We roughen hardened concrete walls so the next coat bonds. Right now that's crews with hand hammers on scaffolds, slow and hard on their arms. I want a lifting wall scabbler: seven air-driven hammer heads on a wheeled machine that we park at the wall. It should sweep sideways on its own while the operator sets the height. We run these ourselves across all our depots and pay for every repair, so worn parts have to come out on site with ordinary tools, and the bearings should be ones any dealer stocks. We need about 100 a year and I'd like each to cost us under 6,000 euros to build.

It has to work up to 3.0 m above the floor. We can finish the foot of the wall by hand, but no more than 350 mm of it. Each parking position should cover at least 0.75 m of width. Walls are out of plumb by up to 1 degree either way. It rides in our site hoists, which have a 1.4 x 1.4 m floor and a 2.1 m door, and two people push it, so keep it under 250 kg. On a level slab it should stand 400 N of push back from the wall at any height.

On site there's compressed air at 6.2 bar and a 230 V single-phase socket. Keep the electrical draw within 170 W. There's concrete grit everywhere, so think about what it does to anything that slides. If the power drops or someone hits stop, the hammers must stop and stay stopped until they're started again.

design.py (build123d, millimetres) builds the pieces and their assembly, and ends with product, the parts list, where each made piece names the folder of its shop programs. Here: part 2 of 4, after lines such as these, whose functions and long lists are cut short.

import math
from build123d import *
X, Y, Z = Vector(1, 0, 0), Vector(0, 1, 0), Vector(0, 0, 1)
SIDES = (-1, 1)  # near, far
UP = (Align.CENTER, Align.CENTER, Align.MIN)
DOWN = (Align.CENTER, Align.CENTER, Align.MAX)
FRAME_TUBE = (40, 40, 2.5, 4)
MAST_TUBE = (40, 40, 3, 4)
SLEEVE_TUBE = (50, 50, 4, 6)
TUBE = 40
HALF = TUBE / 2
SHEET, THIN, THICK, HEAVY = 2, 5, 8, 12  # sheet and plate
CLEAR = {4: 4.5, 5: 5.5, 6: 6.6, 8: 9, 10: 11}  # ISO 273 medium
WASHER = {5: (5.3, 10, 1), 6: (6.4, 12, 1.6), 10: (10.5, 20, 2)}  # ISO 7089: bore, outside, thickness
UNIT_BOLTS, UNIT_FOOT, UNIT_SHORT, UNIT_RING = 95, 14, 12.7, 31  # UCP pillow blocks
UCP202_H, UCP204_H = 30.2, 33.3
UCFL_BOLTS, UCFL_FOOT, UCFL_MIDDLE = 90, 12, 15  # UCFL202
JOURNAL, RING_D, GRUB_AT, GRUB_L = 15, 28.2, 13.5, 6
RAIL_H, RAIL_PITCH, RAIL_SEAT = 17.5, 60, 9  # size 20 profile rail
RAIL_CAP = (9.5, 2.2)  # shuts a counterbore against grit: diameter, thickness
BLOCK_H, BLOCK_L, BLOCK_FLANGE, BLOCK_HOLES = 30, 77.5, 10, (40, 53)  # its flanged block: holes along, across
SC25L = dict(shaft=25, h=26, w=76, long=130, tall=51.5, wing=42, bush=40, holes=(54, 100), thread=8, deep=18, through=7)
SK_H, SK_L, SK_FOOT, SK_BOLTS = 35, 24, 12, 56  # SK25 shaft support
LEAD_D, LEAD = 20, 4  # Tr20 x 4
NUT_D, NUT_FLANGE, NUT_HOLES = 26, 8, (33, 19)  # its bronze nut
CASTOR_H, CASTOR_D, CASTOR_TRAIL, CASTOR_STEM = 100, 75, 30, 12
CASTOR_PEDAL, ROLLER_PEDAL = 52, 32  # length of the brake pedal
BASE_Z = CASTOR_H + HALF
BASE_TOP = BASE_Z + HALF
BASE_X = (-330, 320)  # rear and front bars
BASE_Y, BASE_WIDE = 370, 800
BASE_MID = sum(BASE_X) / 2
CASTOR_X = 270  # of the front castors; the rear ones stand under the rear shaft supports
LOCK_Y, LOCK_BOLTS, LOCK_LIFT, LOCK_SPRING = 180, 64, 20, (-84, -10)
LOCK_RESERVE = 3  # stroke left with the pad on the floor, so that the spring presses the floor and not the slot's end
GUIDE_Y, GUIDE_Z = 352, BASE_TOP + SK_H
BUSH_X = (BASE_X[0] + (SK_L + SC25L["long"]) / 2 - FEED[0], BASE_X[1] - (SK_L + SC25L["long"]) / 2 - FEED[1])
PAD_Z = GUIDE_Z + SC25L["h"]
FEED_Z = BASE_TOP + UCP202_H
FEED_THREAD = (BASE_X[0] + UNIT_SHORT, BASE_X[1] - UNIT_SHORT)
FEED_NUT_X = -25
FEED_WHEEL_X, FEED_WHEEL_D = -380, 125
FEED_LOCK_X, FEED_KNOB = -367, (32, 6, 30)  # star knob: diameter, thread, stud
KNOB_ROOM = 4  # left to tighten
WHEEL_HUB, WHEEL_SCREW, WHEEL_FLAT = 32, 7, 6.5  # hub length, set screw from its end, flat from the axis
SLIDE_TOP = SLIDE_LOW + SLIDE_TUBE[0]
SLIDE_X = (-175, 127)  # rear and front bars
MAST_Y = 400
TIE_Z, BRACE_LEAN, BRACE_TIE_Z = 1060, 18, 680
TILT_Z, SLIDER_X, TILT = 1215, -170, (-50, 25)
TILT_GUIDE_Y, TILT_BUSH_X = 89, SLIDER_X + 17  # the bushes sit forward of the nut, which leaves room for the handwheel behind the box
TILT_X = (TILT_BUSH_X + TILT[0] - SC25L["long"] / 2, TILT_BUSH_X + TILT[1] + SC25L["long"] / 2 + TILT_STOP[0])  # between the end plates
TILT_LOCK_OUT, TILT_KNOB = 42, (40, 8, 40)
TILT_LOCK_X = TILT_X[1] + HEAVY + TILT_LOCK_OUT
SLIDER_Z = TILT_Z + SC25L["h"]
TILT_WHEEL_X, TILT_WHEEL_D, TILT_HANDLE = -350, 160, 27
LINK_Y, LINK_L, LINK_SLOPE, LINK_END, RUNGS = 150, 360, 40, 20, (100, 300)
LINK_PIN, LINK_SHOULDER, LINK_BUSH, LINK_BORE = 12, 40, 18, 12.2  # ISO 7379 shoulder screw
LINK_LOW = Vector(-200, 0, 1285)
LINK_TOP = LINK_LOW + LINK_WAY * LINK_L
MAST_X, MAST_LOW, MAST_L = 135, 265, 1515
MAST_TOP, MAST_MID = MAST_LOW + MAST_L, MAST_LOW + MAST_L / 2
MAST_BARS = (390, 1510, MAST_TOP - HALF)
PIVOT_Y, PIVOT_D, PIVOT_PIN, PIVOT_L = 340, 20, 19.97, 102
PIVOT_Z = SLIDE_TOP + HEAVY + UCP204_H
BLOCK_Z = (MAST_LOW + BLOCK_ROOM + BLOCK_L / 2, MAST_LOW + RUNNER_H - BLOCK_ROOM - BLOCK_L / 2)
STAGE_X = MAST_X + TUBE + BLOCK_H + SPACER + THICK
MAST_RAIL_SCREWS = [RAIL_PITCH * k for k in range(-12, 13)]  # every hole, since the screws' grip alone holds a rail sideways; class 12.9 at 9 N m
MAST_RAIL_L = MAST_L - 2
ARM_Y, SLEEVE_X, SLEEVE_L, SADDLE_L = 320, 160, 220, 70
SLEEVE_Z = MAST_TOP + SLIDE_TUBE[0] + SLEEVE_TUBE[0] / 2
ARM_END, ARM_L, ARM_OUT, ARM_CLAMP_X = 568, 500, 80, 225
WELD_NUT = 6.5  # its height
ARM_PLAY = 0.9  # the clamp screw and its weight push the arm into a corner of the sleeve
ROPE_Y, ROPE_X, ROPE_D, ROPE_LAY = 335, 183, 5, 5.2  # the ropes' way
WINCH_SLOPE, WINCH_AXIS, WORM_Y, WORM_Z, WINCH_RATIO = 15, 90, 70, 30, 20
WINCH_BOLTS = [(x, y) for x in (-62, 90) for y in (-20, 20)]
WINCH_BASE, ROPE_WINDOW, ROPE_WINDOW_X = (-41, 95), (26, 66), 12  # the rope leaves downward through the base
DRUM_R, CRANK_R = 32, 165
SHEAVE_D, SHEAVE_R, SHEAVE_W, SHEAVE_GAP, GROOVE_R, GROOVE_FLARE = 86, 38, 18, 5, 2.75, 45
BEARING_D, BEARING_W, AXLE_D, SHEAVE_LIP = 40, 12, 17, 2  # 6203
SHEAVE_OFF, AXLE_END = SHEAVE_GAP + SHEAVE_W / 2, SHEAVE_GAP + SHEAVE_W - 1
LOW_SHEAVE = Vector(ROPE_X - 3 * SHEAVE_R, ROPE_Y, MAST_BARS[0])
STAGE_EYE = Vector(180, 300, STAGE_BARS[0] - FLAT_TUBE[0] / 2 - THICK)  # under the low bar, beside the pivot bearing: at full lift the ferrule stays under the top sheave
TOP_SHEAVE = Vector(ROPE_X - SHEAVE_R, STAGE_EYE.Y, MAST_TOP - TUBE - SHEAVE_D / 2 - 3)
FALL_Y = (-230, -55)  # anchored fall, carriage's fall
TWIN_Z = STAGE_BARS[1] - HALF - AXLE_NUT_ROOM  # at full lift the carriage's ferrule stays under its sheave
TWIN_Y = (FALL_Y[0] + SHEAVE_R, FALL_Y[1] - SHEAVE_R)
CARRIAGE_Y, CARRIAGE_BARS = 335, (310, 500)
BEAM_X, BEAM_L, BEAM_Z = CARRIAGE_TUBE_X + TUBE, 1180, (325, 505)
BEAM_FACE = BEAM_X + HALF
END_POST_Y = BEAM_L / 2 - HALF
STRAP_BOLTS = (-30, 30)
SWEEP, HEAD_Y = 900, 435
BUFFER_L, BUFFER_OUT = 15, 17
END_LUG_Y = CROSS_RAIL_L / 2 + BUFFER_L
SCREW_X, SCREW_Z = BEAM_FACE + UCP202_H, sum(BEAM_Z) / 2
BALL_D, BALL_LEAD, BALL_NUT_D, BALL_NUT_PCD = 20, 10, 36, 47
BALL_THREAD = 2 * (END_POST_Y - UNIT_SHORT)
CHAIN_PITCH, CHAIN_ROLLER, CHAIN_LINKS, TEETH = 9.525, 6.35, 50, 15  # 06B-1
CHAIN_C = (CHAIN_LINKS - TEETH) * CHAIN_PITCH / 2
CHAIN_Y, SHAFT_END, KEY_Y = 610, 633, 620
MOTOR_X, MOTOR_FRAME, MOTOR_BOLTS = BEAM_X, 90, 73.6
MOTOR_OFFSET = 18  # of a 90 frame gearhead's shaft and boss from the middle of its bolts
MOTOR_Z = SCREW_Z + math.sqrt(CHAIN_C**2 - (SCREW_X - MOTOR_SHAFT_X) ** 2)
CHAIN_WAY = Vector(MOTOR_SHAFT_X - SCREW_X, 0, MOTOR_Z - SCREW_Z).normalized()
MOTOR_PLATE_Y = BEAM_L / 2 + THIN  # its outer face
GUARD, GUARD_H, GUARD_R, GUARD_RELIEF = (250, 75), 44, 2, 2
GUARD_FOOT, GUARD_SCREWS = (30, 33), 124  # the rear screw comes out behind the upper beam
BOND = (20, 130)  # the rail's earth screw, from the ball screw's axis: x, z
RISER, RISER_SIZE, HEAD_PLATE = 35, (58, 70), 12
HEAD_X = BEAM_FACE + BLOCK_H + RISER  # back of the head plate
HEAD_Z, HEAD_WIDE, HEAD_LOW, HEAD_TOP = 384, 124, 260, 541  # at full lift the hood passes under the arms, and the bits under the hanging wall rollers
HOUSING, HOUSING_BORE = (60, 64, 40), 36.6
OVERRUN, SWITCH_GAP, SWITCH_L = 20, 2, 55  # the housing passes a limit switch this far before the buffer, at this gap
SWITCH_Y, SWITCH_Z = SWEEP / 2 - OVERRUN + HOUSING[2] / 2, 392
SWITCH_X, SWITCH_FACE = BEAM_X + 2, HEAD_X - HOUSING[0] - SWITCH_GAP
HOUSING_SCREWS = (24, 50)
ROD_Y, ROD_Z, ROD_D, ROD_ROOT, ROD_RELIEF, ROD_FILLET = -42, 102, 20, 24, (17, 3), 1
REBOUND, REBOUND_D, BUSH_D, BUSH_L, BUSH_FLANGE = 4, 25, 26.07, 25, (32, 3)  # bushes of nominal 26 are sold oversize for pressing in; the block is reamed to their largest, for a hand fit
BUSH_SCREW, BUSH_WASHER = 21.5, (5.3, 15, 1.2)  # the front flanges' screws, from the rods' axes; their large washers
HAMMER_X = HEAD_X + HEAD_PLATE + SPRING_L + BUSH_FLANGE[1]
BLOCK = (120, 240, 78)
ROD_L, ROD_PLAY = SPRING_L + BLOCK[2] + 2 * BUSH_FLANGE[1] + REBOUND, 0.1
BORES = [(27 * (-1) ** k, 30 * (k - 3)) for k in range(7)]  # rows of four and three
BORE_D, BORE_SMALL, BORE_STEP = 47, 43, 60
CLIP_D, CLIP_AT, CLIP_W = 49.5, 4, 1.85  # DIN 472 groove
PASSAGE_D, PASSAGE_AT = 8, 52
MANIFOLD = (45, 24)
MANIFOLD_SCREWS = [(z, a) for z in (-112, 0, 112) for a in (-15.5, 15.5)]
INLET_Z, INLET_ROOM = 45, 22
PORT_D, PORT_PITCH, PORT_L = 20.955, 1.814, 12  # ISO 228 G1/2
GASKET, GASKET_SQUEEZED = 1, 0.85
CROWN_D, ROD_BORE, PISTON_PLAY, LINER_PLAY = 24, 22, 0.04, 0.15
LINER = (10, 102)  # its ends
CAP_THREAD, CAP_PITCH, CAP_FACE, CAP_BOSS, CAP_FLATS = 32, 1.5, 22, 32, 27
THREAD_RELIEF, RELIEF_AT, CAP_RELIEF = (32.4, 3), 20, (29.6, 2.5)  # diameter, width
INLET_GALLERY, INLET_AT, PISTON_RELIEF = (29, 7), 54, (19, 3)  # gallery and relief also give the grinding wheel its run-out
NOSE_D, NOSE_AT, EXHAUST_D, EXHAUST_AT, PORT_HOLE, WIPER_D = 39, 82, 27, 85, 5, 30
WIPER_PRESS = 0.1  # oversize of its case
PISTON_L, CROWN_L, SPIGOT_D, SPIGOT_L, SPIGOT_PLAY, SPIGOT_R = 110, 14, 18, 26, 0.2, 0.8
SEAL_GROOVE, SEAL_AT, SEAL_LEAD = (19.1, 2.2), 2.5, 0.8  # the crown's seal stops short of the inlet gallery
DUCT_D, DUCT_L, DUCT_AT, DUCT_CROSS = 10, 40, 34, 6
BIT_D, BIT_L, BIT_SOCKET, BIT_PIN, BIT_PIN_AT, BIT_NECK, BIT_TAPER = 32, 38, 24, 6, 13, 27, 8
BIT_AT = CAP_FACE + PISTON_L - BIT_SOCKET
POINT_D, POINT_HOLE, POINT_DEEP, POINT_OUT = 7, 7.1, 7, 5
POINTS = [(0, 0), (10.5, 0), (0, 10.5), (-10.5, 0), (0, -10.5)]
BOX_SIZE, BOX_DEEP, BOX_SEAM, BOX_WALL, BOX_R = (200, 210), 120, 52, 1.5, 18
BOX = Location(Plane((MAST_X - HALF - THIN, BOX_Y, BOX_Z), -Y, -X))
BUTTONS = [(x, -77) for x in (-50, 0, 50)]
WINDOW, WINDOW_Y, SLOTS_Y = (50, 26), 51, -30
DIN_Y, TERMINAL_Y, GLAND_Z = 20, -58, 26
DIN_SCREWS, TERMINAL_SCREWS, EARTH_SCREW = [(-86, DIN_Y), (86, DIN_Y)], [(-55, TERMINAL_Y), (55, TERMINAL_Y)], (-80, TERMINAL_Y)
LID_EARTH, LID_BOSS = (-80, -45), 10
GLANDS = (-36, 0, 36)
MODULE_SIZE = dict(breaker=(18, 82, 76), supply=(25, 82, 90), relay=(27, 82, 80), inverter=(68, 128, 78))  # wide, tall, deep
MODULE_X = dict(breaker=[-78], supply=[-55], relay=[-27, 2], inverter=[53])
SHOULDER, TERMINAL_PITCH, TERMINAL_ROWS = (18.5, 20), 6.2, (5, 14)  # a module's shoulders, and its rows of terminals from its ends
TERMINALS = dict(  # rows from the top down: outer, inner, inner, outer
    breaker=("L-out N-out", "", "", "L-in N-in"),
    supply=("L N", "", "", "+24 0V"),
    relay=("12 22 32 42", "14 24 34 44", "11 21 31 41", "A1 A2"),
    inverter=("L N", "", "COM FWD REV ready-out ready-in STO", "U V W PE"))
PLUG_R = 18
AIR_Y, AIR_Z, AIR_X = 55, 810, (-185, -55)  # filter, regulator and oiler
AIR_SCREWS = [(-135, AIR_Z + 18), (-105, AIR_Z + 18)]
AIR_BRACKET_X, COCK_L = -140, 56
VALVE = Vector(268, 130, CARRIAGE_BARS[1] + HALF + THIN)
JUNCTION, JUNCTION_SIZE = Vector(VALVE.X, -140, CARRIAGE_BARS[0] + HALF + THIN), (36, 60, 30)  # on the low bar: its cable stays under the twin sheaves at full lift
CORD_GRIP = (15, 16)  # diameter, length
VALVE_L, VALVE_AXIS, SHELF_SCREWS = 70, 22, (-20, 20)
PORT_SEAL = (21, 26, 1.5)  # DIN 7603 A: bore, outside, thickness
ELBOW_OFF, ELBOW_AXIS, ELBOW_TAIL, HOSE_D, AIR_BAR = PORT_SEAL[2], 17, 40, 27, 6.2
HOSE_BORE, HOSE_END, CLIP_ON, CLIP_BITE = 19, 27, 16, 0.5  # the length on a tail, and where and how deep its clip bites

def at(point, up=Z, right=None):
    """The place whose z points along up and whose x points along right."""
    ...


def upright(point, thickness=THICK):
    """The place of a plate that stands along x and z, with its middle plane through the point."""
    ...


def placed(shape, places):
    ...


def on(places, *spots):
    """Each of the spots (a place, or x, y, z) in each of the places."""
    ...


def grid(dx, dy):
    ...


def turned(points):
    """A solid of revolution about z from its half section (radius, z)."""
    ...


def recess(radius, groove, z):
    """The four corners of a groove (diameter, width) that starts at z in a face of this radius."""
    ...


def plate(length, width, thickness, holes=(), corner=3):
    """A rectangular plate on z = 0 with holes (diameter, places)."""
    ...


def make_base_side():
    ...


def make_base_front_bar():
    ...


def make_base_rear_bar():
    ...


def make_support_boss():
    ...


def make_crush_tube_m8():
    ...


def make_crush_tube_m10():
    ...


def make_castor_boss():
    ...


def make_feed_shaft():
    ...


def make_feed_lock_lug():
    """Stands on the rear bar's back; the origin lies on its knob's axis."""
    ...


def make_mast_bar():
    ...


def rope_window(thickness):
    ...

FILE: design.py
def make_liner_cap():
    big, thread, flange = (BORE_D - LINER_PLAY) / 2, CAP_THREAD / 2, CLIP_AT + CLIP_W
    with BuildPart() as cap:
        add(turned([(0, 0), (CAP_BOSS / 2 - 0.5, 0), (CAP_BOSS / 2, 0.5), (CAP_BOSS / 2, flange), (big, flange), (big, LINER[0]), *recess(thread, CAP_RELIEF, LINER[0])[1:],
                    (thread, CAP_FACE - 1), (thread - 1, CAP_FACE), (0, CAP_FACE)]))
        with Locations(*[(0, s * (CAP_FLATS / 2 + 5), 0) for s in SIDES]):  # spanner flats
            Box(CAP_BOSS, 10, flange - 0.5, align=UP, mode=Mode.SUBTRACT)
    return cap.part


def make_piston():
    crown, rod, spigot = (CROWN_D - PISTON_PLAY) / 2, (ROD_BORE - PISTON_PLAY) / 2, (SPIGOT_D - SPIGOT_PLAY) / 2
    step, duct = PISTON_L - SPIGOT_L, DUCT_D / 2
    with BuildPart() as piston:
        add(turned([(duct, 0), (crown - 1, 0), (crown, 1), *recess(crown, SEAL_GROOVE, SEAL_AT), (crown, CROWN_L), (rod, CROWN_L), (rod, step - 1), (rod - 1, step), (spigot, step),
                    (spigot, PISTON_L - 1), (spigot - 1, PISTON_L), (0, PISTON_L), (0, DUCT_L + 3), (duct, DUCT_L)]))
        fillet(piston.edges().filter_by(GeomType.CIRCLE).filter_by_position(Axis.Z, step, step).sort_by(SortBy.RADIUS)[0], SPIGOT_R)
        with BuildSketch(Plane.XZ):  # the relief under the crown is round, against fatigue
            with Locations((PISTON_RELIEF[0] / 2, CROWN_L)):
                SlotOverall(CROWN_D, PISTON_RELIEF[1], align=Align.MIN)
        revolve(axis=Axis.Z, mode=Mode.SUBTRACT)
        with Locations(at((0, 0, DUCT_AT), X)):
            Hole(DUCT_CROSS / 2)
        with Locations(at((0, 0, BIT_AT + BIT_PIN_AT - CAP_FACE), X)):
            Hole(BIT_PIN / 2 + 0.25)  # the pin holds the bit on and takes no blow
    return piston.part


def make_bit():
    r, socket = BIT_D / 2, SPIGOT_D / 2
    with BuildPart() as bit:
        add(turned([(socket + 0.5, 0), (BIT_NECK / 2, 0), (r, BIT_TAPER), (r, BIT_L - 0.5), (r - 0.5, BIT_L), (0, BIT_L), (0, BIT_SOCKET), (socket, BIT_SOCKET), (socket, 0.5)]))
        with Locations(at((0, 0, BIT_PIN_AT), X)):
            Hole(BIT_PIN / 2)
        with Locations(*[(x, y, BIT_L) for x, y in POINTS]):
            Hole(POINT_HOLE / 2, POINT_DEEP)
    return bit.part


# ---------------------------------------------------------------- standard parts
HEX = {5: 8, 6: 10, 8: 13, 10: 16, 12: 18}


def shank(d, length):
    return turned([(0, 0), (d / 2, 0), (d / 2, 0.6 - length), (d / 2 - 0.6, -length), (0, -length)])


def make_cap_screw(d, length):  # ISO 4762
    head, key = {4: (7, 3), 5: (8.5, 4), 6: (10, 5), 8: (13, 6), 10: (16, 8)}[d]
    with BuildPart() as screw:
        Cylinder(head / 2, d, align=UP)
        chamfer(screw.edges().sort_by(Axis.Z)[-1], d / 10)
        add(shank(d, length))
        with BuildSketch(Plane.XY.offset(d)):
            RegularPolygon(key / 2, 6, major_radius=False)
        extrude(amount=-0.55 * d, mode=Mode.SUBTRACT)
    return screw.part


def make_button_screw(d, length):  # ISO 7380
    with BuildPart() as screw:
        add(turned([(0, 0), (0.95 * d, 0), (0.95 * d, 0.08 * d), (0.75 * d, 0.35 * d), (0.42 * d, 0.55 * d), (0, 0.55 * d)]))
        add(shank(d, length))
        with BuildSketch(Plane.XY.offset(0.55 * d)):
            RegularPolygon({4: 2.5, 5: 3}[d] / 2, 6, major_radius=False)
        extrude(amount=-0.35 * d, mode=Mode.SUBTRACT)
    return screw.part


def hexagon(flats, height):
    with BuildPart() as prism:
        with BuildSketch():
            RegularPolygon(flats / 2, 6, major_radius=False)
        extrude(amount=height)
    return prism.part


def make_hex_bolt(d, length):  # ISO 4017
    with BuildPart() as bolt:
        add(hexagon(HEX[d], {6: 4, 8: 5.3, 10: 6.4}[d]))
        add(shank(d, length))
    return bolt.part


def make_nut(d, height, collar=0):  # ISO 4032, ISO 4035, or ISO 7040 with its collar
    with BuildPart() as nut:
        add(hexagon(HEX[d], height))
        if collar:
            Cylinder(0.45 * HEX[d], height + collar, align=UP)
        Hole(d / 2)
    return nut.part


def make_ring(bore, outside, thickness):  # washers, bushes, bearing rings
    return turned([(bore / 2, 0), (outside / 2, 0), (outside / 2, thickness), (bore / 2, thickness)])


def make_set_screw(d, length):  # ISO 4026
    with BuildPart() as screw:
        add(shank(d, length))
        with BuildSketch():
            RegularPolygon(d / 4, 6, major_radius=False)
        extrude(amount=-0.39 * length, mode=Mode.SUBTRACT)
    return screw.part


def make_shoulder_screw():  # ISO 7379
    with BuildPart() as screw:
        Cylinder(9, 9, align=UP)
        Cylinder(LINK_PIN / 2, LINK_SHOULDER, align=DOWN)
        add(shank(10, LINK_SHOULDER + 16))
        with BuildSketch(Plane.XY.offset(9)):
            RegularPolygon(3, 6, major_radius=False)
        extrude(amount=-5, mode=Mode.SUBTRACT)
    return screw.part


def make_star_knob(d, thread, stud):  # DIN 6336
    with BuildPart() as knob:
        with BuildSketch(Plane.XY.offset(5 * d / 16)):
            Circle(d / 2)
            with PolarLocations(0.56 * d, 7):
                Circle(d / 7, mode=Mode.SUBTRACT)
        extrude(amount=5 * d / 16)
        Cylinder(0.22 * d, d / 2, align=UP)
        add(shank(thread, stud))
    return knob.part


def make_weld_nut():  # DIN 929 M8
    with BuildPart() as nut:
        add(hexagon(14, WELD_NUT))
        Hole(4)
    return nut.part


def make_hose_clip():  # DIN 3017; its worm lies at -y
    with BuildPart() as clip:
        Cylinder(HOSE_D / 2 + 0.6, 9)
        with Locations(at((0, -HOSE_D / 2 - 5, 0), X)):
            Box(10, 11, 14)
            add(hexagon(7, 13))
        Hole(HOSE_D / 2 - CLIP_BITE)
    return clip.part


def make_eye_bolt():  # DIN 580 M10
    with BuildPart() as bolt:
        add(shank(10, 17))
        add(turned([(0, 0), (12.5, 0), (12.5, 3.6), (2.8, 8), (0, 8)]))
        with Locations(at((0, 0, 22.5), Y)):
            Torus(17.5, 5)
    return bolt.part


def make_circlip(groove, width, thickness, gap):  # DIN 472 (width below 0) and DIN 471
    r = groove / 2
    with BuildPart() as clip:
        with BuildSketch():
            Circle(max(r, r + width))
            Circle(min(r, r + width), mode=Mode.SUBTRACT)
            with Locations(*[(s * (gap / 2 + 0.45 * abs(width)), -0.94 * (r + 0.8 * width)) for s in SIDES]):
                Circle(0.5 * abs(width))
                Circle(0.25 * abs(width), mode=Mode.SUBTRACT)  # for the pliers
            Circle(r, mode=Mode.INTERSECT if width < 0 else Mode.SUBTRACT)
            Rectangle(gap, groove, align=(Align.CENTER, Align.MAX), mode=Mode.SUBTRACT)
        extrude(amount=thickness)
    return clip.part


def make_o_ring(bore):
    with BuildPart() as ring:
        Torus(bore / 2 + 1.25, 1.25)
    return ring.part


def make_spring_pin():  # ISO 8752
    with BuildPart() as pin:
        Cylinder(BIT_PIN / 2, 30)
        chamfer(pin.edges().filter_by(GeomType.CIRCLE), 0.5)
        Hole(BIT_PIN / 2 - 1.2)
        Box(0.7, BIT_PIN, 30, align=(Align.CENTER, Align.MAX, Align.CENTER), mode=Mode.SUBTRACT)
    return pin.part


def make_key():  # DIN 6885 A 5 x 5 x 20
    with BuildPart() as key:
        with BuildSketch():
            SlotOverall(20, 5)
        extrude(amount=5)
    return key.part


def make_tube_plug(size):
    w, h, wall, r = size
    with BuildPart() as plug:
        add(plate(w, h, 4, corner=r))
        chamfer(plug.edges().group_by(Axis.Z)[-1], 1.5)
        with BuildSketch():
            RectangleRounded(w - 2 * wall, h - 2 * wall, r - wall)
            Rectangle(w - 2 * wall - 4, h - 2 * wall - 4, mode=Mode.SUBTRACT)
        extrude(amount=-8)
    return plug.part


def make_point():
    return turned([(0, -POINT_DEEP), (POINT_D / 2, -POINT_DEEP), (POINT_D / 2, 1), (0.6, POINT_OUT), (0, POINT_OUT)])


def make_piston_seal():
    with BuildPart() as ring:
        add(make_ring(SEAL_GROOVE[0] + 0.9, CROWN_D, SEAL_GROOVE[1] - 0.2))
        with Locations(Rot(0, 45, 0)):  # scarf joint
            Box(0.2, CROWN_D, 10, align=(Align.CENTER, Align.MAX, Align.CENTER), mode=Mode.SUBTRACT)
    return ring.part


def make_wiper():
    """A garter spring inside it presses the lip on the rod"""
    case, heel, lip = (WIPER_D + WIPER_PRESS) / 2, ROD_BORE / 2 + 1.5, (ROD_BORE - PISTON_PLAY) / 2
    return turned([(heel, 0), (case, 0), (case, 5), (heel, 5), (lip, 6.5), (lip, 4)])


def make_float_bush():
    """The flange lies under z = 0."""
    (flange, thick), bore = BUSH_FLANGE, ROD_D / 2
    return turned([(bore + 0.5, -thick), (flange / 2, -thick), (flange / 2, 0), (BUSH_D / 2, 0), (BUSH_D / 2, BUSH_L - thick - 0.5), (BUSH_D / 2 - 0.5, BUSH_L - thick),
                   (bore + 0.5, BUSH_L - thick), (bore, BUSH_L - thick - 0.5), (bore, 0.5 - thick)])


# ---------------------------------------------------------------- bought units
def make_castor_head():
    return turned([(0, 25), (5, 25), (6, 24), (6, 0), (20, 0), (22, -2), (22, -5), (6, -5), (6, -7.9), (8.5, -7.9), (8.5, -10), (0, -10)])


def make_castor_fork(pedal):
    top, axle = -5.2, CASTOR_D / 2 - CASTOR_H
    with BuildPart() as fork:
        with BuildSketch(Plane.XZ):
            with BuildLine():
                Polyline((-21, top), (24, top), (CASTOR_TRAIL + 12, axle + 30), (CASTOR_TRAIL + 10, axle - 9), (CASTOR_TRAIL - 7, axle - 10), (-21, top - 12), close=True)
            make_face()
        extrude(amount=17, both=True)
        with Locations((0, 0, top - 2.5)):
            Box(200, 29, 200, align=DOWN, mode=Mode.SUBTRACT)
        with Locations((0, 0, top)):
            Cylinder(22, 2.5, align=DOWN)
            Hole(6.1, 3)
        with Locations(at((CASTOR_TRAIL, 0, axle), Y)):
            Cylinder(4, 36)
        with Locations(*[at((CASTOR_TRAIL, s * 17, axle), Y * s) for s in SIDES]):
            add(hexagon(13, 5))
        with Locations(Pos(21.5, 0, -10.5) * Rot(0, 12, 0)):  # brake pedal
            Box(pedal, 30, 2.5, align=(Align.MIN, Align.CENTER, Align.CENTER))
    return fork.part


def make_castor_wheel():
    with BuildPart() as wheel:
        with Locations(at((CASTOR_TRAIL, 0, CASTOR_D / 2 - CASTOR_H), Y)):
            half = [(4.1, 14.3), (9, 14.3), (10, 6), (26, 6), (28, 12.5), (CASTOR_D / 2 - 3, 12.5), (CASTOR_D / 2, 9)]
            add(turned(half + [(r, -z) for r, z in half[::-1]]))
    return wheel.part


def make_lock_body():
    with BuildPart() as body:
        Box(TUBE, LOCK_BOLTS + 22, THICK, align=DOWN)
        with Locations(*[(0, s * LOCK_BOLTS / 2) for s in SIDES]):
            Hole(4)
        Cylinder(17, 66, align=DOWN)
        with Locations((0, 0, LOCK_SPRING[1])):
            Cylinder(13.1, 60, align=DOWN, mode=Mode.SUBTRACT)
        with Locations((-15, 0, -56 - LOCK_RESERVE)):  # the pedal's latching slot
            Box(10, 8.4, 12 + LOCK_LIFT + LOCK_RESERVE, align=UP, mode=Mode.SUBTRACT)
    return body.part


def make_lock_foot():
    with BuildPart() as foot:
        add(turned([(0, LOCK_SPRING[0]), (10, LOCK_SPRING[0]), (10, -32), (13, -32), (13, -86), (28, -88), (30, -90), (30, -CASTOR_H), (0, -CASTOR_H)]))
        with Locations((-38, 0, -56)):
            Box(54, 8, 12, align=UP)
    return foot.part


def make_lock_pedal():
    with BuildPart() as pedal:
        with Locations((-82, 0, -44)):
            add(plate(50, 56, 3, [(9, [(0, 0)])], corner=5))
    return pedal.part


def make_shaft_support():
    with BuildPart() as support:
        Box(70, SK_L, SK_FOOT, align=UP)
        Box(38, SK_L, SK_H + 24, align=UP)
        with Locations(*[(s * SK_BOLTS / 2, 0) for s in SIDES]):
            Hole(CLEAR[6] / 2)
        with Locations(at((0, 0, SK_H), Y)):
            Hole(SC25L["shaft"] / 2)
        with Locations((0, 0, SK_H)):
            Box(2, SK_L, 30, align=UP, mode=Mode.SUBTRACT)
        with Locations(at((16, 0, SK_H + 18), X)):  # the clamp screw across the slit
            add(make_cap_screw(6, 30))
    return support.part


def make_ball_bush(shaft, h, w, long, tall, wing, bush, holes, thread, deep, through):
    with BuildPart() as block:
        with BuildSketch(Plane.XZ):
            with BuildLine():
                Polyline((0, 0), (w / 2, 0), (w / 2, wing), (0.45 * bush, wing), (0.35 * bush, tall), (0, tall), close=True)
            make_face()
            mirror(about=Plane.YZ)
        extrude(amount=long / 2, both=True)
        with Locations(*[at((0, s * long / 2, h), Y * s) for s in SIDES]):
            CounterBoreHole(shaft / 2 + 0.02, bush / 2 - 2, 2)
        with GridLocations(*holes, 2, 2):
            Hole(through / 2)
            Hole(thread / 2, deep)
    return block.part


def make_pillow_housing(h):
    with BuildPart() as housing:
        add(plate(127, 38, UNIT_FOOT, corner=11))
        with BuildSketch(Plane.XZ):
            with Locations((0, h)):
                Circle(31.7)
            Polygon((-35, 7), (35, 7), (31.7, h), (-31.7, h), align=None)
        extrude(amount=13, both=True)
        split(bisect_by=Plane.XY)
        with Locations(Pos(0, 0, h) * Rot(0, 40, 0)):  # grease nipple
            Cylinder(3, 38, align=UP)
        with Locations(at((0, 0, h), Y)):
            Hole(20)
            Cylinder(23.5, 17, mode=Mode.SUBTRACT)
        with BuildSketch():
            with GridLocations(UNIT_BOLTS, 0, 2, 1):
                SlotOverall(18, 13)
        extrude(amount=UNIT_FOOT, mode=Mode.SUBTRACT)
    return housing.part


def make_flange_housing():
    with BuildPart() as housing:
        with BuildSketch() as face:
            with BuildLine():
                Polyline((0, 33), (-75, 0), (0, -33), (75, 0), close=True)
            make_face()
            fillet(face.vertices().filter_by(lambda v: abs(v.X) > 1), 11.5)
            fillet(face.vertices().filter_by(lambda v: abs(v.X) < 1), 30)
        extrude(amount=UCFL_FOOT, dir=Z)
        Cylinder(28, 25.5, align=UP)
        Hole(20)
        with Locations((0, 0, UCFL_MIDDLE)):
            Cylinder(23.5, 17, mode=Mode.SUBTRACT)
        with GridLocations(UCFL_BOLTS, 0, 2, 1):
            Hole(6)
    return housing.part


def make_insert_outer_ring():
    return turned([(14.15, -7.3), (20, -7.3), (20, -8.5), (23.5, -8.5), (23.5, 8.5), (20, 8.5), (20, 7.3), (14.15, 7.3)])


def grubs(radius):
    return [at(X.rotate(Axis.Z, a) * radius + Z * GRUB_AT, X.rotate(Axis.Z, a), Z) for a in (30, 150)]


def make_insert_inner_ring(bore):
    """The long end, with its two grub screws, points to +z."""
    with BuildPart() as ring:
        with Locations((0, 0, -UNIT_SHORT)):
            add(make_ring(bore, RING_D, UNIT_RING))
        with Locations(*grubs(RING_D / 2 + 1)):
            Hole(3, RING_D / 2 - 4)
    return ring.part


def rail_section(length, play):
    w, n, h = 10 + play, 7.3 + play, RAIL_H
    with BuildPart() as bar:
        with BuildSketch(Plane.YZ):
            with BuildLine():
                Polyline((0, -play), (w, -play), (w, 0.45 * h), (n, 0.58 * h), (n, 0.68 * h), (w, 0.8 * h), (w, h + play), (0, h + play), close=True)
            make_face()
            mirror(about=Plane.YZ)
        extrude(amount=length / 2, both=True)
    return bar.part


def make_rail(length, screws):
    """The holes that take no screw are drawn with their caps in"""
    last = int((length - 14) // RAIL_PITCH) // 2
    spare = [k * RAIL_PITCH for k in range(-last, last + 1) if k * RAIL_PITCH not in screws]
    with BuildPart() as rail:
        add(rail_section(length, 0))
        with Locations(*[(x, 0, RAIL_H) for x in screws]):
            CounterBoreHole(3, RAIL_CAP[0] / 2, RAIL_H - RAIL_SEAT)
        if spare:
            with Locations(*[(x, 0, RAIL_H) for x in spare]):
                Hole(RAIL_CAP[0] / 2, 0.1)
    return rail.part


def make_rail_cap():
    with BuildPart() as cap:
        Cylinder(RAIL_CAP[0] / 2, RAIL_CAP[1], align=DOWN)
    return cap.part


def make_rail_block():
    with BuildPart() as block:
        with Locations((0, 0, BLOCK_H)):
            Box(50.5, 42, BLOCK_H - 4.6, align=DOWN)
            Box(50.5, 63, BLOCK_FLANGE, align=DOWN)
        with Locations((0, 0, 4.6)):  # end caps and seals
            Box(BLOCK_L, 40, 24, align=UP)
        add(rail_section(BLOCK_L, 0.15), mode=Mode.SUBTRACT)
        with GridLocations(*BLOCK_HOLES, 2, 2):
            Hole(3)
    return block.part


def make_lead_screw(ends, wheel, front=UNIT_RING + 2):
    """The thread runs from z = 0; the handwheel's journal, with its flat, lies below."""
    j, r = JOURNAL / 2, LEAD_D / 2
    thread, rear = ends[1] - ends[0], ends[0] - wheel + WHEEL_HUB
    with BuildPart() as screw:
        add(turned([(0, -rear), (j - 1, -rear), (j, 1 - rear), (j, 0), (r, 0), (r, thread), (j, thread), (j, thread + front - 1), (j - 1, thread + front), (0, thread + front)]))
        with Locations((WHEEL_FLAT, 0, WHEEL_HUB - WHEEL_SCREW - rear)):
            Box(3, 12, 12, align=(Align.MIN, Align.CENTER, Align.CENTER), mode=Mode.SUBTRACT)
    return screw.part


def make_flange_nut(body, long, flange, flats, thick, holes, hole):
    """A lead or ball screw's nut: the flange stands on z = 0 with its flats toward y, the body hangs below."""
    with BuildPart() as nut:
        with BuildSketch():
            Circle(flange / 2)
            Rectangle(flange, flats, mode=Mode.INTERSECT)
            with Locations(*holes):
                Circle(hole / 2, mode=Mode.SUBTRACT)
        extrude(amount=thick)
        Cylinder(body / 2, long, align=DOWN)
        Hole(LEAD_D / 2)
    return nut.part


def make_ball_screw():
    j, r, near, far = JOURNAL / 2, BALL_D / 2, -BALL_THREAD / 2 - UNIT_RING - 2, SHAFT_END
    with BuildPart() as screw:
        add(turned([(0, near), (j - 1, near), (j, near + 1), (j, -BALL_THREAD / 2), (r, -BALL_THREAD / 2), (r, BALL_THREAD / 2), (j, BALL_THREAD / 2), (j, far - 1), (j - 1, far), (0, far)]))
        with Locations(at((j - 3, 0, KEY_Y), X, Z)):
            add(make_key(), mode=Mode.SUBTRACT)
    return screw.part


def make_handwheel(d):
    """The hub's inner end lies on z = 0, the handle stands out along +z at +x."""
    r, handle = d / 2, d / 2 - 15
    with BuildPart() as wheel:
        with BuildSketch(Plane.XZ) as section:
            with Locations((r - 9, 24)):
                RectangleRounded(18, 20, 6)
            Polygon((JOURNAL / 2, 0), (16, 0), (16, 16), (r - 12, 19), (r - 12, 26), (16, 24), (16, WHEEL_HUB), (JOURNAL / 2, WHEEL_HUB), align=None)
        revolve(axis=Axis.Z)
        with PolarLocations(r / 2, 3, 60):
            Hole(r / 6)
        with Locations((handle, 0, 22)):
            add(turned([(0, 0), (8, 0), (8, 16), (11, 20), (12, 60), (11, 92), (8, 95), (0, 95)]))
        with Locations(at((16, 0, WHEEL_SCREW), X)):
            Hole(3, 11)
    return wheel.part


def make_winch_frame():
    with BuildPart() as frame:
        with Locations((15, sum(WINCH_BASE) / 2, 0)):
            add(plate(180, WINCH_BASE[1] - WINCH_BASE[0], 4, corner=0))
        add(rope_window(4), mode=Mode.SUBTRACT)
        with BuildSketch(Plane.XZ.offset(37)):  # the pear-shaped side
            with BuildLine():
                Polyline((-75, 0), (105, 0), (105, 52), (50, 62), (0, WINCH_AXIS), (-36, 118), (-75, 55), close=True)
            make_face()
            with Locations((0, WINCH_AXIS)):
                Circle(46)
        extrude(amount=4, dir=-Y)
        with Locations(at((0, WORM_Y, WINCH_AXIS), Y)):  # gear case
            Cylinder(50, 40)
        with Locations(at((0, WORM_Y, WORM_Z), X)):
            Cylinder(25, 104)
        with Locations((0, WORM_Y, 0)):
            Box(80, 40, 60, align=UP)
        with Locations(at((0, WORM_Y, WINCH_AXIS), Y)):
            Cylinder(45, 24, mode=Mode.SUBTRACT)
            Hole(7.1)
        with Locations(at((0, WORM_Y, WORM_Z), X)):
            Cylinder(22, 62, mode=Mode.SUBTRACT)
            Cylinder(7.1, 104, mode=Mode.SUBTRACT)
        with Locations(*WINCH_BOLTS):
            Hole(CLEAR[10] / 2, 5)
    return frame.part


def make_winch_drum():
    """The drum on its shaft, with the worm wheel at its pitch circle."""
    core = DRUM_R - ROPE_D / 2
    with BuildPart() as drum:
        with Locations(at((0, 0, WINCH_AXIS), Y)):
            add(turned([(0, -45), (7, -45), (7, -36.8), (43, -36.8), (43, -33.8), (core, -33.8), (core, 29), (43, 29), (43, 32), (12, 32), (12, WORM_Y - 20.2), (7, WORM_Y - 20.2),
                        (7, WORM_Y - 10), (39.8, WORM_Y - 10), (39.8, WORM_Y + 10), (7, WORM_Y + 10), (7, WORM_Y + 22), (0, WORM_Y + 22)]))
    return drum.part


def make_winch_worm():
    """The worm at its pitch circle, with its load brake and the crank's arm."""
    with BuildPart() as worm:
        with Locations(at((0, WORM_Y, WORM_Z), X)):
            add(turned([(0, -98), (7, -98), (7, -70), (21, -70), (21, -52.2), (7, -52.2), (7, -30.8), (19.8, -30.8), (19.8, 30.8), (7, 30.8), (7, 54), (0, 54)]))
        with BuildSketch(Plane.XZ.offset(-WORM_Y)):
            with BuildLine():
                Polyline((-85, WORM_Z - 13), (-85, WORM_Z + 35), (-108, WORM_Z + 80), (-108, WORM_Z + CRANK_R + 13), (-115, WORM_Z + CRANK_R + 13), (-115, WORM_Z + 78), (-92, WORM_Z + 33), (-92, WORM_Z - 13), close=True)
            make_face()
        extrude(amount=11, both=True)
        with Locations(at((-113, WORM_Y, WORM_Z + CRANK_R), -X)):
            add(turned([(0, 0), (12, 0), (13, 8), (13, 108), (11, 112), (0, 112)]))
        with Locations(at((-108, WORM_Y, WORM_Z + CRANK_R), X)):  # the grip's nut
            add(hexagon(HEX[10], 8))
    return worm.part


def make_motor():
    """A 90 frame motor with its gearhead; the flange lies on z = 0, the shaft points to +z."""
    with BuildPart() as motor:
        with BuildSketch():
            RectangleRounded(MOTOR_FRAME, MOTOR_FRAME, 6)
        extrude(amount=-72)
        Cylinder(MOTOR_FRAME / 2 - 1, 200, align=DOWN)
        fillet(motor.edges().sort_by(Axis.Z)[0], 8)
        with Locations((0, MOTOR_FRAME / 2 - 4, -120)):  # terminal box
            Box(50, 32, 56, align=(Align.CENTER, Align.MIN, Align.CENTER))
        with Locations((-MOTOR_OFFSET, 0, 0)):
            Cylinder(17, 4, align=UP)
            Hole(JOURNAL / 2 + 0.05, 30)
        with GridLocations(MOTOR_BOLTS, MOTOR_BOLTS, 2, 2):
            Hole(3, 15)
    return motor.part


def make_motor_shaft():
    j, end = JOURNAL / 2, SHAFT_END - BEAM_L / 2
    with BuildPart() as shaft:
        add(turned([(0, -29.8), (j, -29.8), (j, end - 1), (j - 1, end), (0, end)]))
        with Locations(at((j - 3, 0, KEY_Y - BEAM_L / 2), X, Z)):
            add(make_key(), mode=Mode.SUBTRACT)
    return shaft.part


def make_sprocket():
    """06B-1; a tooth gap, the keyway and the set screw point along +x."""
    pitch_r, seat = CHAIN_PITCH / 2 / math.sin(math.pi / TEETH), 0.52 * CHAIN_ROLLER
    with BuildPart() as sprocket:
        with BuildSketch(Plane.XY.offset(-2.65)):
            Circle(24.85)
            with PolarLocations(pitch_r, TEETH):
                Circle(seat, mode=Mode.SUBTRACT)
                Polygon((-1.3, -3), (3, -4.9), (3, 4.9), (-1.3, 3), align=None, mode=Mode.SUBTRACT)
        extrude(amount=5.3)
        Cylinder(17, 22.35, align=UP)
        Hole(JOURNAL / 2)
        Box(9.8, 5, 60, align=(Align.MIN, Align.CENTER, Align.CENTER), mode=Mode.SUBTRACT)
        with Locations(at((17, 0, 12.5), X)):
            Hole(2.5, 9)
    return sprocket.part


def make_chain():
    """06B-1, closed round two equal sprockets at the origin and at x = CHAIN_C."""
    r, run, step = CHAIN_PITCH / 2 / math.sin(math.pi / TEETH), CHAIN_C / CHAIN_PITCH, 360 / TEETH
    half = [Vector(k * CHAIN_PITCH, r) if k < run else Vector(CHAIN_C, 0) + Vector(0, r).rotate(Axis.Z, (run - k) * step) for k in range(CHAIN_LINKS // 2)]
    with BuildPart() as chain:
        for side in SIDES:
            with BuildSketch(Plane.XY.offset(side * 2.9)):
                with Locations((CHAIN_C / 2, 0)):
                    SlotCenterToCenter(CHAIN_C, 2 * r + 8.2)
                    SlotCenterToCenter(CHAIN_C, 2 * r - 8.2, mode=Mode.SUBTRACT)
            extrude(amount=side * 2.5)
        with Locations(*half, *[Vector(CHAIN_C, 0) - p for p in half]):
            Cylinder(CHAIN_ROLLER / 2, 5.8)
            Cylinder(1.64, 13.5)
    return chain.part


def make_buffer():
    with BuildPart() as buffer:
        Cylinder(10, BUFFER_L, align=UP)
        fillet(buffer.edges().sort_by(Axis.Z)[-1], 2)
        add(shank(6, 10))
    return buffer.part


def make_limit_switch():
    return turned([(0, 0), (6, 0), (6, -45), (4.5, -45), (4.5, -SWITCH_L), (0, -SWITCH_L)])


def ports(ends):
    """The room of G1/2 ports at these places, and of nothing else."""
    with BuildPart() as room:
        with Locations(*ends):
            Cylinder(PORT_D / 2, PORT_L + 2, align=DOWN)
    return room.part


def make_air_unit():
    """Filter with regulator and gauge, and oiler; the air runs along x."""
    long = AIR_X[1] - AIR_X[0]
    with BuildPart() as unit:
        Box(long, 60, 54)
        fillet(unit.edges().filter_by(Axis.Z), 6)
        with GridLocations(long / 2, 0, 2, 1):
            add(turned([(0, 0), (25, 0), (25, -105), (18, -118), (5, -120), (5, -130), (0, -130)]))
        with Locations((-long / 4, 0, 0)):
            add(turned([(0, 0), (22, 0), (22, 45), (17, 50), (17, 80), (0, 80)]))
            with Locations(at((0, 0, 0), -Y)):
                add(turned([(0, 0), (7, 0), (7, 36), (20, 36), (20, 54), (0, 54)]))
        with Locations((long / 4, 0, 0)):
            Cylinder(10, 50, align=UP)
        with Locations(at((0, 0, 0), X)):
            Hole(7.5)
        add(ports([at((s * long / 2, 0, 0), X * s) for s in SIDES]), mode=Mode.SUBTRACT)
        with Locations(*[at((x - sum(AIR_X) / 2, 30, z - AIR_Z), Y) for x, z in AIR_SCREWS]):
            Hole(3, 14)
    return unit.part


def make_cock_body():
    """A ball valve along x, male toward +x and female toward -x."""
    with BuildPart() as body:
        with Locations(at((-COCK_L / 2, 0, 0), X)):
            add(hexagon(27, COCK_L))
            Cylinder(PORT_D / 2, COCK_L + PORT_L, align=UP)
        with Locations(at((0, 0, 0), X)):
            Cylinder(16.5, 26)
        Cylinder(7, 28, align=UP)
        with Locations(at((0, 0, 0), X)):
            Hole(7.5)
        add(ports([at((-COCK_L / 2, 0, 0), -X)]), mode=Mode.SUBTRACT)
        Sphere(12.15, mode=Mode.SUBTRACT)
        Cylinder(4.1, 30, align=UP, mode=Mode.SUBTRACT)
    return body.part


def make_cock_lever():
    with BuildPart() as lever:
        Sphere(12)
        Cylinder(4, 36, align=UP)
        with Locations(at((0, 0, 0), X)):
            Hole(7.5)
        with Locations((-35, 0, 28.3)):
            add(plate(90, 16, 4, corner=7))
    return lever.part


def barbs(start):
    """Half section of a tail for 19 hose, from its root outward and back to its bore."""
    teeth = [p for k in range(4) for p in ((10.25, start + 6 + 5.5 * k), (9.4, start + 11.5 + 5.5 * k))]
    return [(9.5, start), (9.5, start + 6), *teeth, (7.3, start + 28)]


def make_hose_tail():
    with BuildPart() as tail:
        add(hexagon(24, 8))
        Hole(7.3)
        add(turned([(7.3, -PORT_L), (PORT_D / 2, -PORT_L), (PORT_D / 2, 8), *barbs(8)]))
    return tail.part


def make_hose_elbow():
    """The port's face lies on z = 0, the tail points along +x."""
    with BuildPart() as elbow:
        with Locations((0, 0, ELBOW_OFF)):
            Box(24, 24, 2 * ELBOW_AXIS - ELBOW_OFF, align=UP)
            chamfer(elbow.edges(), 2)
            Cylinder(PORT_SEAL[1] / 2, 2, align=UP)
            Cylinder(PORT_D / 2, PORT_L + ELBOW_OFF, align=DOWN)
        with Locations(at((0, 0, ELBOW_AXIS), X)):
            add(turned([(7.3, ELBOW_TAIL - 28), *barbs(ELBOW_TAIL - 28)]))
            Cylinder(7.2, ELBOW_TAIL, align=UP, mode=Mode.SUBTRACT)
        with Locations((0, 0, ELBOW_AXIS + 8)):
            Cylinder(7.5, 50, align=DOWN, mode=Mode.SUBTRACT)
    return elbow.part


def make_air_valve():
    """It stands on z = 0; the air runs along y."""
    with BuildPart() as valve:
        Box(36, VALVE_L, 2 * VALVE_AXIS, align=UP)
        chamfer(valve.edges().filter_by(Axis.Y), 4)
        with Locations((0, 0, 2 * VALVE_AXIS)):
            add(plate(36, 50, 8, corner=8))
        with Locations(at((0, 0, VALVE_AXIS), Y)):
            Hole(7.5)  # open, as when its coil is fed
        add(ports([at((0, s * VALVE_L / 2, VALVE_AXIS), Y * s) for s in SIDES]), mode=Mode.SUBTRACT)
        with Locations(*[(0, y) for y in SHELF_SCREWS]):
            Hole(2.5, 10)
    return valve.part


def make_valve_coil():
    with BuildPart() as coil:
        with Locations((0, 0, 2 * VALVE_AXIS + 8)):
            add(plate(30, 30, 32, corner=5))
            with Locations((24, 0, 4)):  # its plug
                Box(20, 26, 26, align=UP)
    return coil.part


def make_junction_box():
    with BuildPart() as box:
        add(plate(*JUNCTION_SIZE, corner=5))
        fillet(box.edges().group_by(Axis.Z)[-1], 2)
        with Locations(at((-JUNCTION_SIZE[0] / 2, 0, JUNCTION_SIZE[2] / 2), -X)):  # the control cable's grip
            add(hexagon(CORD_GRIP[0], 4))
            Cylinder(CORD_GRIP[0] / 2 - 1, CORD_GRIP[1], align=UP)
        with Locations(*[(0, y) for y in SHELF_SCREWS]):
            Hole(2.5, 10)
    return box.part


def make_mains_plug():
    """The cord enters at z = 0."""
    with BuildPart() as plug:
        add(turned([(0, 0), (6, 0), (8, 22), (PLUG_R, 34), (PLUG_R, 62), (0, 62)]))
        with Locations((0, 0, 62)):
            with PolarLocations(9.5, 3):
                Box(6.3, 1.5, 18, align=UP)
    return plug.part

def make_box_base():
    w, h = (v - 2 * BOX_WALL for v in BOX_SIZE)
    with BuildPart() as base:
        add(plate(w, h, BOX_SEAM + 12, corner=BOX_R - BOX_WALL))
        with BuildSketch(Plane.XY.offset(BOX_WALL)):
            RectangleRounded(w - 2 * BOX_WALL, h - 2 * BOX_WALL, BOX_R - 2 * BOX_WALL)
        extrude(amount=BOX_DEEP, mode=Mode.SUBTRACT)
        with Locations(*[at((0, s * h / 2, BOX_SEAM + 6), Y * s) for s in SIDES]):
            Cylinder(5, 5, align=DOWN)
            Hole(2, 6)
        with Locations(*[at((x, -h / 2, GLAND_Z), Y) for x in GLANDS]):
            Hole(8.1, 3)
        with Locations(*DIN_SCREWS, EARTH_SCREW, *TERMINAL_SCREWS):
            Hole(CLEAR[5] / 2, 3)
    return base.part


def make_box_lid():
    with BuildPart() as lid:
        with BuildSketch(Plane.XY.offset(BOX_SEAM)):
            RectangleRounded(*BOX_SIZE, BOX_R)
        extrude(amount=BOX_DEEP - BOX_SEAM)
        fillet(lid.edges().group_by(Axis.Z)[-1], 6)
        offset(amount=-BOX_WALL, openings=lid.faces().sort_by(Axis.Z)[0])
        with BuildSketch(Plane.XY.offset(BOX_DEEP)):
            with Locations(*BUTTONS):
                Circle(22.3 / 2)  # IEC 60947-5-1 hole
            with Locations((0, WINDOW_Y)):
                RectangleRounded(*WINDOW, 3)
            with Locations((0, SLOTS_Y)):
                with GridLocations(20, 0, 5, 1):
                    SlotOverall(38, 4, rotation=90)
        extrude(amount=-BOX_WALL, mode=Mode.SUBTRACT)
        with Locations(at((0, 0, BOX_SEAM + 6), Y)):
            Hole(CLEAR[4] / 2)
        with Locations((*LID_EARTH, BOX_DEEP - BOX_WALL - LID_BOSS)):
            add(make_ring(5, 10, LID_BOSS))
    return lid.part


def make_box_window():
    with BuildPart() as window:
        with Locations((0, WINDOW_Y, BOX_DEEP)):
            add(plate(WINDOW[0] + 6, WINDOW[1] + 6, 2, corner=5))
        with Locations((0, WINDOW_Y, BOX_DEEP - 3)):
            add(plate(*WINDOW, 3, corner=3))
    return window.part


def make_din_rail():  # EN 60715, 35 x 7.5
    with BuildPart() as rail:
        with BuildSketch(Plane.YZ):
            with BuildLine():
                Polyline((0, 0), (13.5, 0), (13.5, 6.5), (17.5, 6.5), (17.5, 7.5), (12.5, 7.5), (12.5, 1), (0, 1), close=True)
            make_face()
            mirror(about=Plane.YZ)
        extrude(amount=93, both=True)
        with Locations(*[(x, 0) for x, _ in DIN_SCREWS]):
            Hole(CLEAR[5] / 2)
    return rail.part


def module_terminals(kind):
    """Where each terminal lies on a module, by its name."""
    end = MODULE_SIZE[kind][1] / 2
    heights = [end - y for y in TERMINAL_ROWS] + [y - end for y in TERMINAL_ROWS[::-1]]
    rows = [row.split() for row in TERMINALS[kind]]
    return {name: (TERMINAL_PITCH * (k - (len(row) - 1) / 2), y) for row, y in zip(rows, heights) for k, name in enumerate(row)}


def make_din_module(kind):
    """Switchgear that clips on the rail, with its terminals on both shoulders."""
    wide, tall, deep = MODULE_SIZE[kind]
    end, front, shoulder = tall / 2, tall / 2 - SHOULDER[0], deep - SHOULDER[1]
    with BuildPart() as module:
        with BuildSketch(Plane.YZ):
            with BuildLine():
                Polyline((0, 7.5), (17.5, 7.5), (17.5, 6.5), (16.8, 6.5), (16.8, 3), (end, 3), (end, shoulder), (front, shoulder), (front, deep), (0, deep), close=True)
            make_face()
            mirror(about=Plane.YZ)
        extrude(amount=wide / 2, both=True)
        with Locations(*[(x, y, shoulder) for x, y in module_terminals(kind).values()]):
            Hole(2.5, 4)
    return module.part


def make_terminal_strip():
    with BuildPart() as strip:
        Box(124, 22, 5, align=UP)
        Box(96, 22, 16, align=UP)
        with Locations((0, 0, 16)):
            with GridLocations(8, 11, 12, 2):
                Hole(2.5, 3)
        with Locations(*[(x, 0) for x, _ in TERMINAL_SCREWS]):
            Hole(CLEAR[4] / 2)
    return strip.part


def make_gland():
    with BuildPart() as gland:
        add(hexagon(19, 4))
        add(turned([(0, -8), (8, -8), (8, 7), (10, 7), (10, 18), (7, 23), (0, 23)]))
        Hole(4.6)
    return gland.part


def make_gland_nut():
    with BuildPart() as nut:
        add(hexagon(22, 5))
        Hole(8)
    return nut.part


def make_button_barrel():
    return turned([(0, -16), (11, -16), (11, 0), (14.75, 0), (14.75, 9), (12.7, 11), (11.4, 11), (11.4, 1), (0, 1)])


def make_button_cap():
    return turned([(0, 5), (11.25, 5), (11.25, 13), (10.25, 14), (0, 14)])


def make_button_block():
    with BuildPart() as block:
        Cylinder(14, 14, align=DOWN)
        with Locations((0, 0, -14)):
            Box(30, 38, 36, align=DOWN)
        Hole(11, 16)
        with Locations((0, 0, -50)):
            with GridLocations(18, 26, 2, 2):
                Hole(3, 3)
    return block.part


if __name__ == "__main__":
    # Places that several pieces share; where there are two sides, the near one comes first
    castors = [at((x, s * y, CASTOR_H), Z, -X) for x, y in ((BASE_X[0], GUIDE_Y), (CASTOR_X, BASE_Y)) for s in SIDES]
    rollers = [at((ARM_END + HEAVY, s * (ARM_Y - ARM_PLAY), SLEEVE_Z - ARM_PLAY), -X, -Z) for s in SIDES]
    locks = [Pos(BASE_X[0], s * LOCK_Y, CASTOR_H) for s in SIDES]
    supports = [at((x, s * GUIDE_Y, BASE_TOP), Z, Y) for x in BASE_X for s in SIDES]
    feed_bushes = [at((x, s * GUIDE_Y, PAD_Z), -Z, Y) for x in BUSH_X for s in SIDES]
    tilt_bushes = [at((TILT_BUSH_X, s * TILT_GUIDE_Y, SLIDER_Z), -Z, Y) for s in SIDES]
    feed_units = [at((x, 0, BASE_TOP), Z, Y) for x in BASE_X]
    pivot_units = [at((MAST_X, s * PIVOT_Y, SLIDE_TOP + HEAVY), Z, -X) for s in SIDES]
    screw_units = [at((BEAM_FACE, s * END_POST_Y, SCREW_Z), X, Z) for s in SIDES]
    tilt_units = [at((x + s * HEAVY, 0, TILT_Z), X * s, Y) for s, x in zip(SIDES, TILT_X)]
    feed_rings = [at((x, 0, FEED_Z), X * s) for s, x in zip(SIDES, BASE_X)]
    pivot_rings = [at((MAST_X, s * PIVOT_Y, PIVOT_Z), -Y * s) for s in SIDES]
    screw_rings = [at((SCREW_X, s * END_POST_Y, SCREW_Z), Y * s) for s in SIDES]
    tilt_rings = on(tilt_units, (0, 0, UCFL_MIDDLE))
    unit_bolts = [(s * UNIT_BOLTS / 2, 0) for s in SIDES]
    lead_nuts = [at((FEED_NUT_X, 0, FEED_Z), -X, Y), at((SLIDER_X, 0, TILT_Z), -X, Y)]
    tilt_handle = (-Y).rotate(Axis.X, -TILT_HANDLE)
    wheels = [at((FEED_WHEEL_X, 0, FEED_Z), -X, Y), at((TILT_WHEEL_X, 0, TILT_Z), -X, tilt_handle)]
    feed_knob, tilt_knob = at((FEED_LOCK_X, JOURNAL / 2 + FEED_KNOB[2], FEED_Z), Y), at((TILT_LOCK_X, 0, TILT_Z - JOURNAL / 2 - TILT_KNOB[2]), -Z)
    brace_up, brace_front = Z.rotate(Axis.Y, -BRACE_LEAN), X.rotate(Axis.Y, -BRACE_LEAN)
    brace_foot = Vector(SLIDE_X[1], 0, SLIDE_TOP)
    link_pins = [pin + Y * s * LINK_Y for pin in (LINK_LOW, LINK_TOP) for s in SIDES]
    link_middle = (LINK_LOW + LINK_TOP) / 2
    air_unit = Pos(sum(AIR_X) / 2, AIR_Y, AIR_Z)
    cock = Pos(AIR_X[0] - COCK_L / 2, AIR_Y, AIR_Z)

    arm_clamps, arm_stops = ([at((ARM_CLAMP_X, s * (ARM_Y + wall * SLEEVE_TUBE[0] / 2), SLEEVE_Z), Y * s * wall) for s in SIDES] for wall in (1, -1))
    mast_rails, stage_rails = ([at((x + HALF, s * MAST_Y, MAST_MID), X, Z) for s in SIDES] for x in (MAST_X, STAGE_X))
    mast_blocks, stage_blocks = ([at((x + HALF, s * MAST_Y, z), X, Z) for z in BLOCK_Z for s in SIDES] for x in (MAST_X, STAGE_X))
    cross_rails = [at((BEAM_FACE, 0, z), X, Y) for z in BEAM_Z]
    head_blocks = on(cross_rails, (HEAD_Y, 0, 0))
    block_screws = grid(*BLOCK_HOLES)
    sheave_centres = [LOW_SHEAVE, TOP_SHEAVE, *[Vector(ROPE_X, y, TWIN_Z) for y in TWIN_Y]]
    sheave_axes = [Y, Y, -X, -X]
    axles = [at(centre - axis * SHEAVE_OFF, axis) for centre, axis in zip(sheave_centres, sheave_axes)]
    bearing_seat = SHEAVE_GAP + SHEAVE_LIP
    rope_lugs = [at((ROPE_X, FALL_Y[0], MAST_BARS[0] + HALF), Z, -X), Pos(STAGE_EYE), Pos(ROPE_X, FALL_Y[1], CARRIAGE_BARS[0] + HALF)]
    strap_bolts = [at((BEAM_X - HALF, s * CARRIAGE_Y, SCREW_Z + z), X) for z in STRAP_BOLTS for s in SIDES]
    buffers = [at((BEAM_FACE + BUFFER_OUT, s * END_LUG_Y, BEAM_Z[1]), -Y * s) for s in SIDES]
    switch_lugs, switches = ([at((x, s * SWITCH_Y, SWITCH_Z), X, Y) for s in SIDES] for x in (SWITCH_X, SWITCH_FACE))

    chain = at((SCREW_X, CHAIN_Y, SCREW_Z), Y, CHAIN_WAY)
    sprockets = [chain * Rot(0, 0, 90), chain * Pos(CHAIN_C, 0, 0) * Rot(0, 0, 90 - 180 / TEETH)]
    motor = at((MOTOR_X, BEAM_L / 2, MOTOR_Z), Y, -X)
    guard = chain * Pos(CHAIN_C / 2, 0, MOTOR_PLATE_Y + GUARD_H - CHAIN_Y)
    guard_feet = on([guard], *[(0, s * GUARD_SCREWS / 2, SHEET - GUARD_H) for s in SIDES])
    ball_nut = at((SCREW_X, HEAD_Y + HOUSING[2] / 2, SCREW_Z), Y, X)
    ball_nut_holes = grid(*[BALL_NUT_PCD / math.sqrt(2)] * 2)
    head_plate = at((HEAD_X, HEAD_Y, HEAD_Z), X, Y)
    rods = on([head_plate], *[(ROD_Y, s * ROD_Z, HEAD_PLATE) for s in SIDES])
    hammer_block = at((HAMMER_X, HEAD_Y, HEAD_Z), X, Y)
    hammers = on([hammer_block], *[(x, y, 0) for x, y in BORES])
    bush_screws = on([hammer_block], *[(ROD_Y + BUSH_SCREW, s * ROD_Z, BLOCK[2]) for s in SIDES])
    gasket = hammer_block * at((BLOCK[0] / 2, 0, PASSAGE_AT), X, Y)
    manifold = gasket * Pos(0, 0, GASKET_SQUEEZED)
    locked = {
        "head": on(head_blocks, *[(x, y, BLOCK_H + RISER + HEAD_PLATE) for x, y in block_screws]),
        "housing": on([head_plate], *[(x, y + SCREW_Z - HEAD_Z, HEAD_PLATE) for x, y in grid(*HOUSING_SCREWS)]),
        "nut": on([ball_nut], *[(x, y, 10) for x, y in ball_nut_holes]),
        "rod": on(rods, at((0, 0, -HEAD_PLATE), -Z)),
        "stop": on(rods, (0, 0, ROD_L + 2)),
        "manifold": on([manifold], *[(x, y, MANIFOLD[1]) for x, y in MANIFOLD_SCREWS]),
    }
    valve_out, valve_in = (at(VALVE + Y * s * VALVE_L / 2 + Z * VALVE_AXIS, Y * s, -Z) for s in SIDES)
    head_elbow = manifold * Pos(INLET_Z, 0, MANIFOLD[1]) * Rot(0, 0, 180)
    tail_ports = [at((AIR_X[0] - COCK_L, AIR_Y, AIR_Z), -X), at((AIR_X[1], AIR_Y, AIR_Z), X)]
    elbows = [valve_in, valve_out, head_elbow]
    hose_ends = on(tail_ports, (0, 0, 10)) + on(elbows, at((ELBOW_TAIL - HOSE_END, 0, ELBOW_AXIS), X, -Y))
    buttons = on([BOX], *[(x, y, BOX_DEEP) for x, y in BUTTONS])
    glands = on([BOX], *[at((x, BOX_WALL - BOX_SIZE[1] / 2, GLAND_Z), -Y) for x in GLANDS])
    earth_studs = [BOX * Pos(*EARTH_SCREW, BOX_WALL), at((SCREW_X + BOND[0], BEAM_L / 2, SCREW_Z + BOND[1]), -Y), BOX * at((*LID_EARTH, BOX_DEEP - BOX_WALL - LID_BOSS), -Z)]
    modules = {name: [BOX * Pos(x, DIN_Y, BOX_WALL) for x in places] for name, places in MODULE_X.items()}

    frame_plug, mast_plug = make_tube_plug(FRAME_TUBE), make_tube_plug(MAST_TUBE)
    rail_block, rail_screw = make_rail_block(), make_cap_screw(5, 20)
    mast_rail, mast_bar, rail_cap = make_rail(MAST_RAIL_L, MAST_RAIL_SCREWS), make_mast_bar(), make_rail_cap()
    outer_ring, grub = make_insert_outer_ring(), make_set_screw(6, GRUB_L)
    castor_head, castor_wheel = make_castor_head(), make_castor_wheel()
    washer6, washer10 = make_ring(*WASHER[6]), make_ring(*WASHER[10])
    bolt10, lock_nut10 = make_hex_bolt(10, 70), make_nut(10, 8.4, 3)
    lead_nut = make_flange_nut(NUT_D, 32, 48, 36, NUT_FLANGE, grid(*NUT_HOLES), CLEAR[5])

    assembly = Compound(children=[
        # Base
        at((BASE_X[0], 0, BASE_Z), Y, Z) * make_base_rear_bar(),  # Base rear bar-1
        at((BASE_X[1], 0, BASE_Z), Y, Z) * make_base_front_bar(),  # Base front bar-1
        *placed(make_base_side(), [at((BASE_MID, s * BASE_Y, BASE_Z), X, -Z) for s in SIDES]),  # Base side
        *placed(make_castor_boss(), castors),  # Castor boss
        *placed(make_support_boss(), on(supports, *[(s * SK_BOLTS / 2, 0, 0) for s in SIDES])),  # Support boss
        *placed(make_crush_tube_m8(), on(locks, *[(0, s * LOCK_BOLTS / 2, TUBE) for s in SIDES])),  # Crush tube M8
        *placed(make_crush_tube_m10(), on(feed_units + screw_units, *[(x, y, 0) for x, y in unit_bolts]) + strap_bolts),  # Crush tube M10
        *placed(frame_plug, [at((x, s * BASE_WIDE / 2, BASE_Z), Y * s) for x in BASE_X for s in SIDES]),  # Base plug
        *placed(castor_head, castors),  # Castor head
        *placed(make_castor_fork(CASTOR_PEDAL), castors),  # Castor fork
        *placed(castor_wheel, castors),  # Castor wheel
        *placed(make_lock_body(), locks),  # Floor lock body
        *placed(make_lock_foot(), locks),  # Floor lock foot
        *placed(make_lock_pedal(), locks),  # Floor lock pedal
        *placed(make_ring(14, 19, LOCK_SPRING[1] - LOCK_SPRING[0]), on(locks, (0, 0, LOCK_SPRING[0]))),  # Floor lock spring
        *placed(make_hex_bolt(8, 50), on(locks, *[(0, s * LOCK_BOLTS / 2, TUBE) for s in SIDES])),  # Floor lock bolt
        # Feed
        *placed(make_shaft_support(), supports),  # Shaft support
        *placed(make_cap_screw(6, 20), on(supports, *[(s * SK_BOLTS / 2, 0, SK_FOOT) for s in SIDES])),  # Support screw
        *placed(make_feed_shaft(), [at((BASE_MID, s * GUIDE_Y, GUIDE_Z), X) for s in SIDES]),  # Feed shaft
        *placed(make_ball_bush(**SC25L), feed_bushes),  # Feed bush
        *placed(washer6, on(feed_bushes, *[(x, y, SC25L["wing"]) for x, y in grid(*SC25L["holes"])])),  # Feed bush washer
        *placed(make_cap_screw(6, 50), on(feed_bushes, *[(x, y, SC25L["wing"] + WASHER[6][2]) for x, y in grid(*SC25L["holes"])])),  # Feed bush screw
        *placed(make_pillow_housing(UCP202_H), feed_units),  # Feed bearing housing
        *placed(outer_ring, feed_rings),  # Feed bearing outer ring
        *placed(make_insert_inner_ring(JOURNAL), feed_rings),  # Feed bearing inner ring
        *placed(grub, on(feed_rings, *grubs(JOURNAL / 2 + GRUB_L))),  # Feed bearing grub screw
        *placed(washer10, on(feed_units, *[(x, y, UNIT_FOOT) for x, y in unit_bolts])),  # Feed bearing washer
        *placed(bolt10, on(feed_units, *[(x, y, UNIT_FOOT + WASHER[10][2]) for x, y in unit_bolts])),  # Feed bearing bolt
        *placed(lock_nut10, on(feed_units, *[at((x, y, -TUBE), -Z) for x, y in unit_bolts])),  # Feed bearing nut
        at((FEED_THREAD[0], 0, FEED_Z), X, Y) * make_lead_screw(FEED_THREAD, FEED_WHEEL_X),  # Feed screw-1
        lead_nuts[0] * lead_nut,  # Feed nut-1
        wheels[0] * make_handwheel(FEED_WHEEL_D),  # Feed handwheel-1
        *placed(make_cap_screw(5, 20), on(lead_nuts, *[(x, y, NUT_FLANGE) for x, y in grid(*NUT_HOLES)])),  # Lead nut screw
        *placed(make_set_screw(6, 10), on(wheels, at((WHEEL_FLAT + 10, 0, WHEEL_SCREW), X))),  # Handwheel set screw
        upright(feed_knob.position - Y * (KNOB_ROOM + HEAVY / 2), HEAVY) * make_feed_lock_lug(),  # Feed lock lug-1
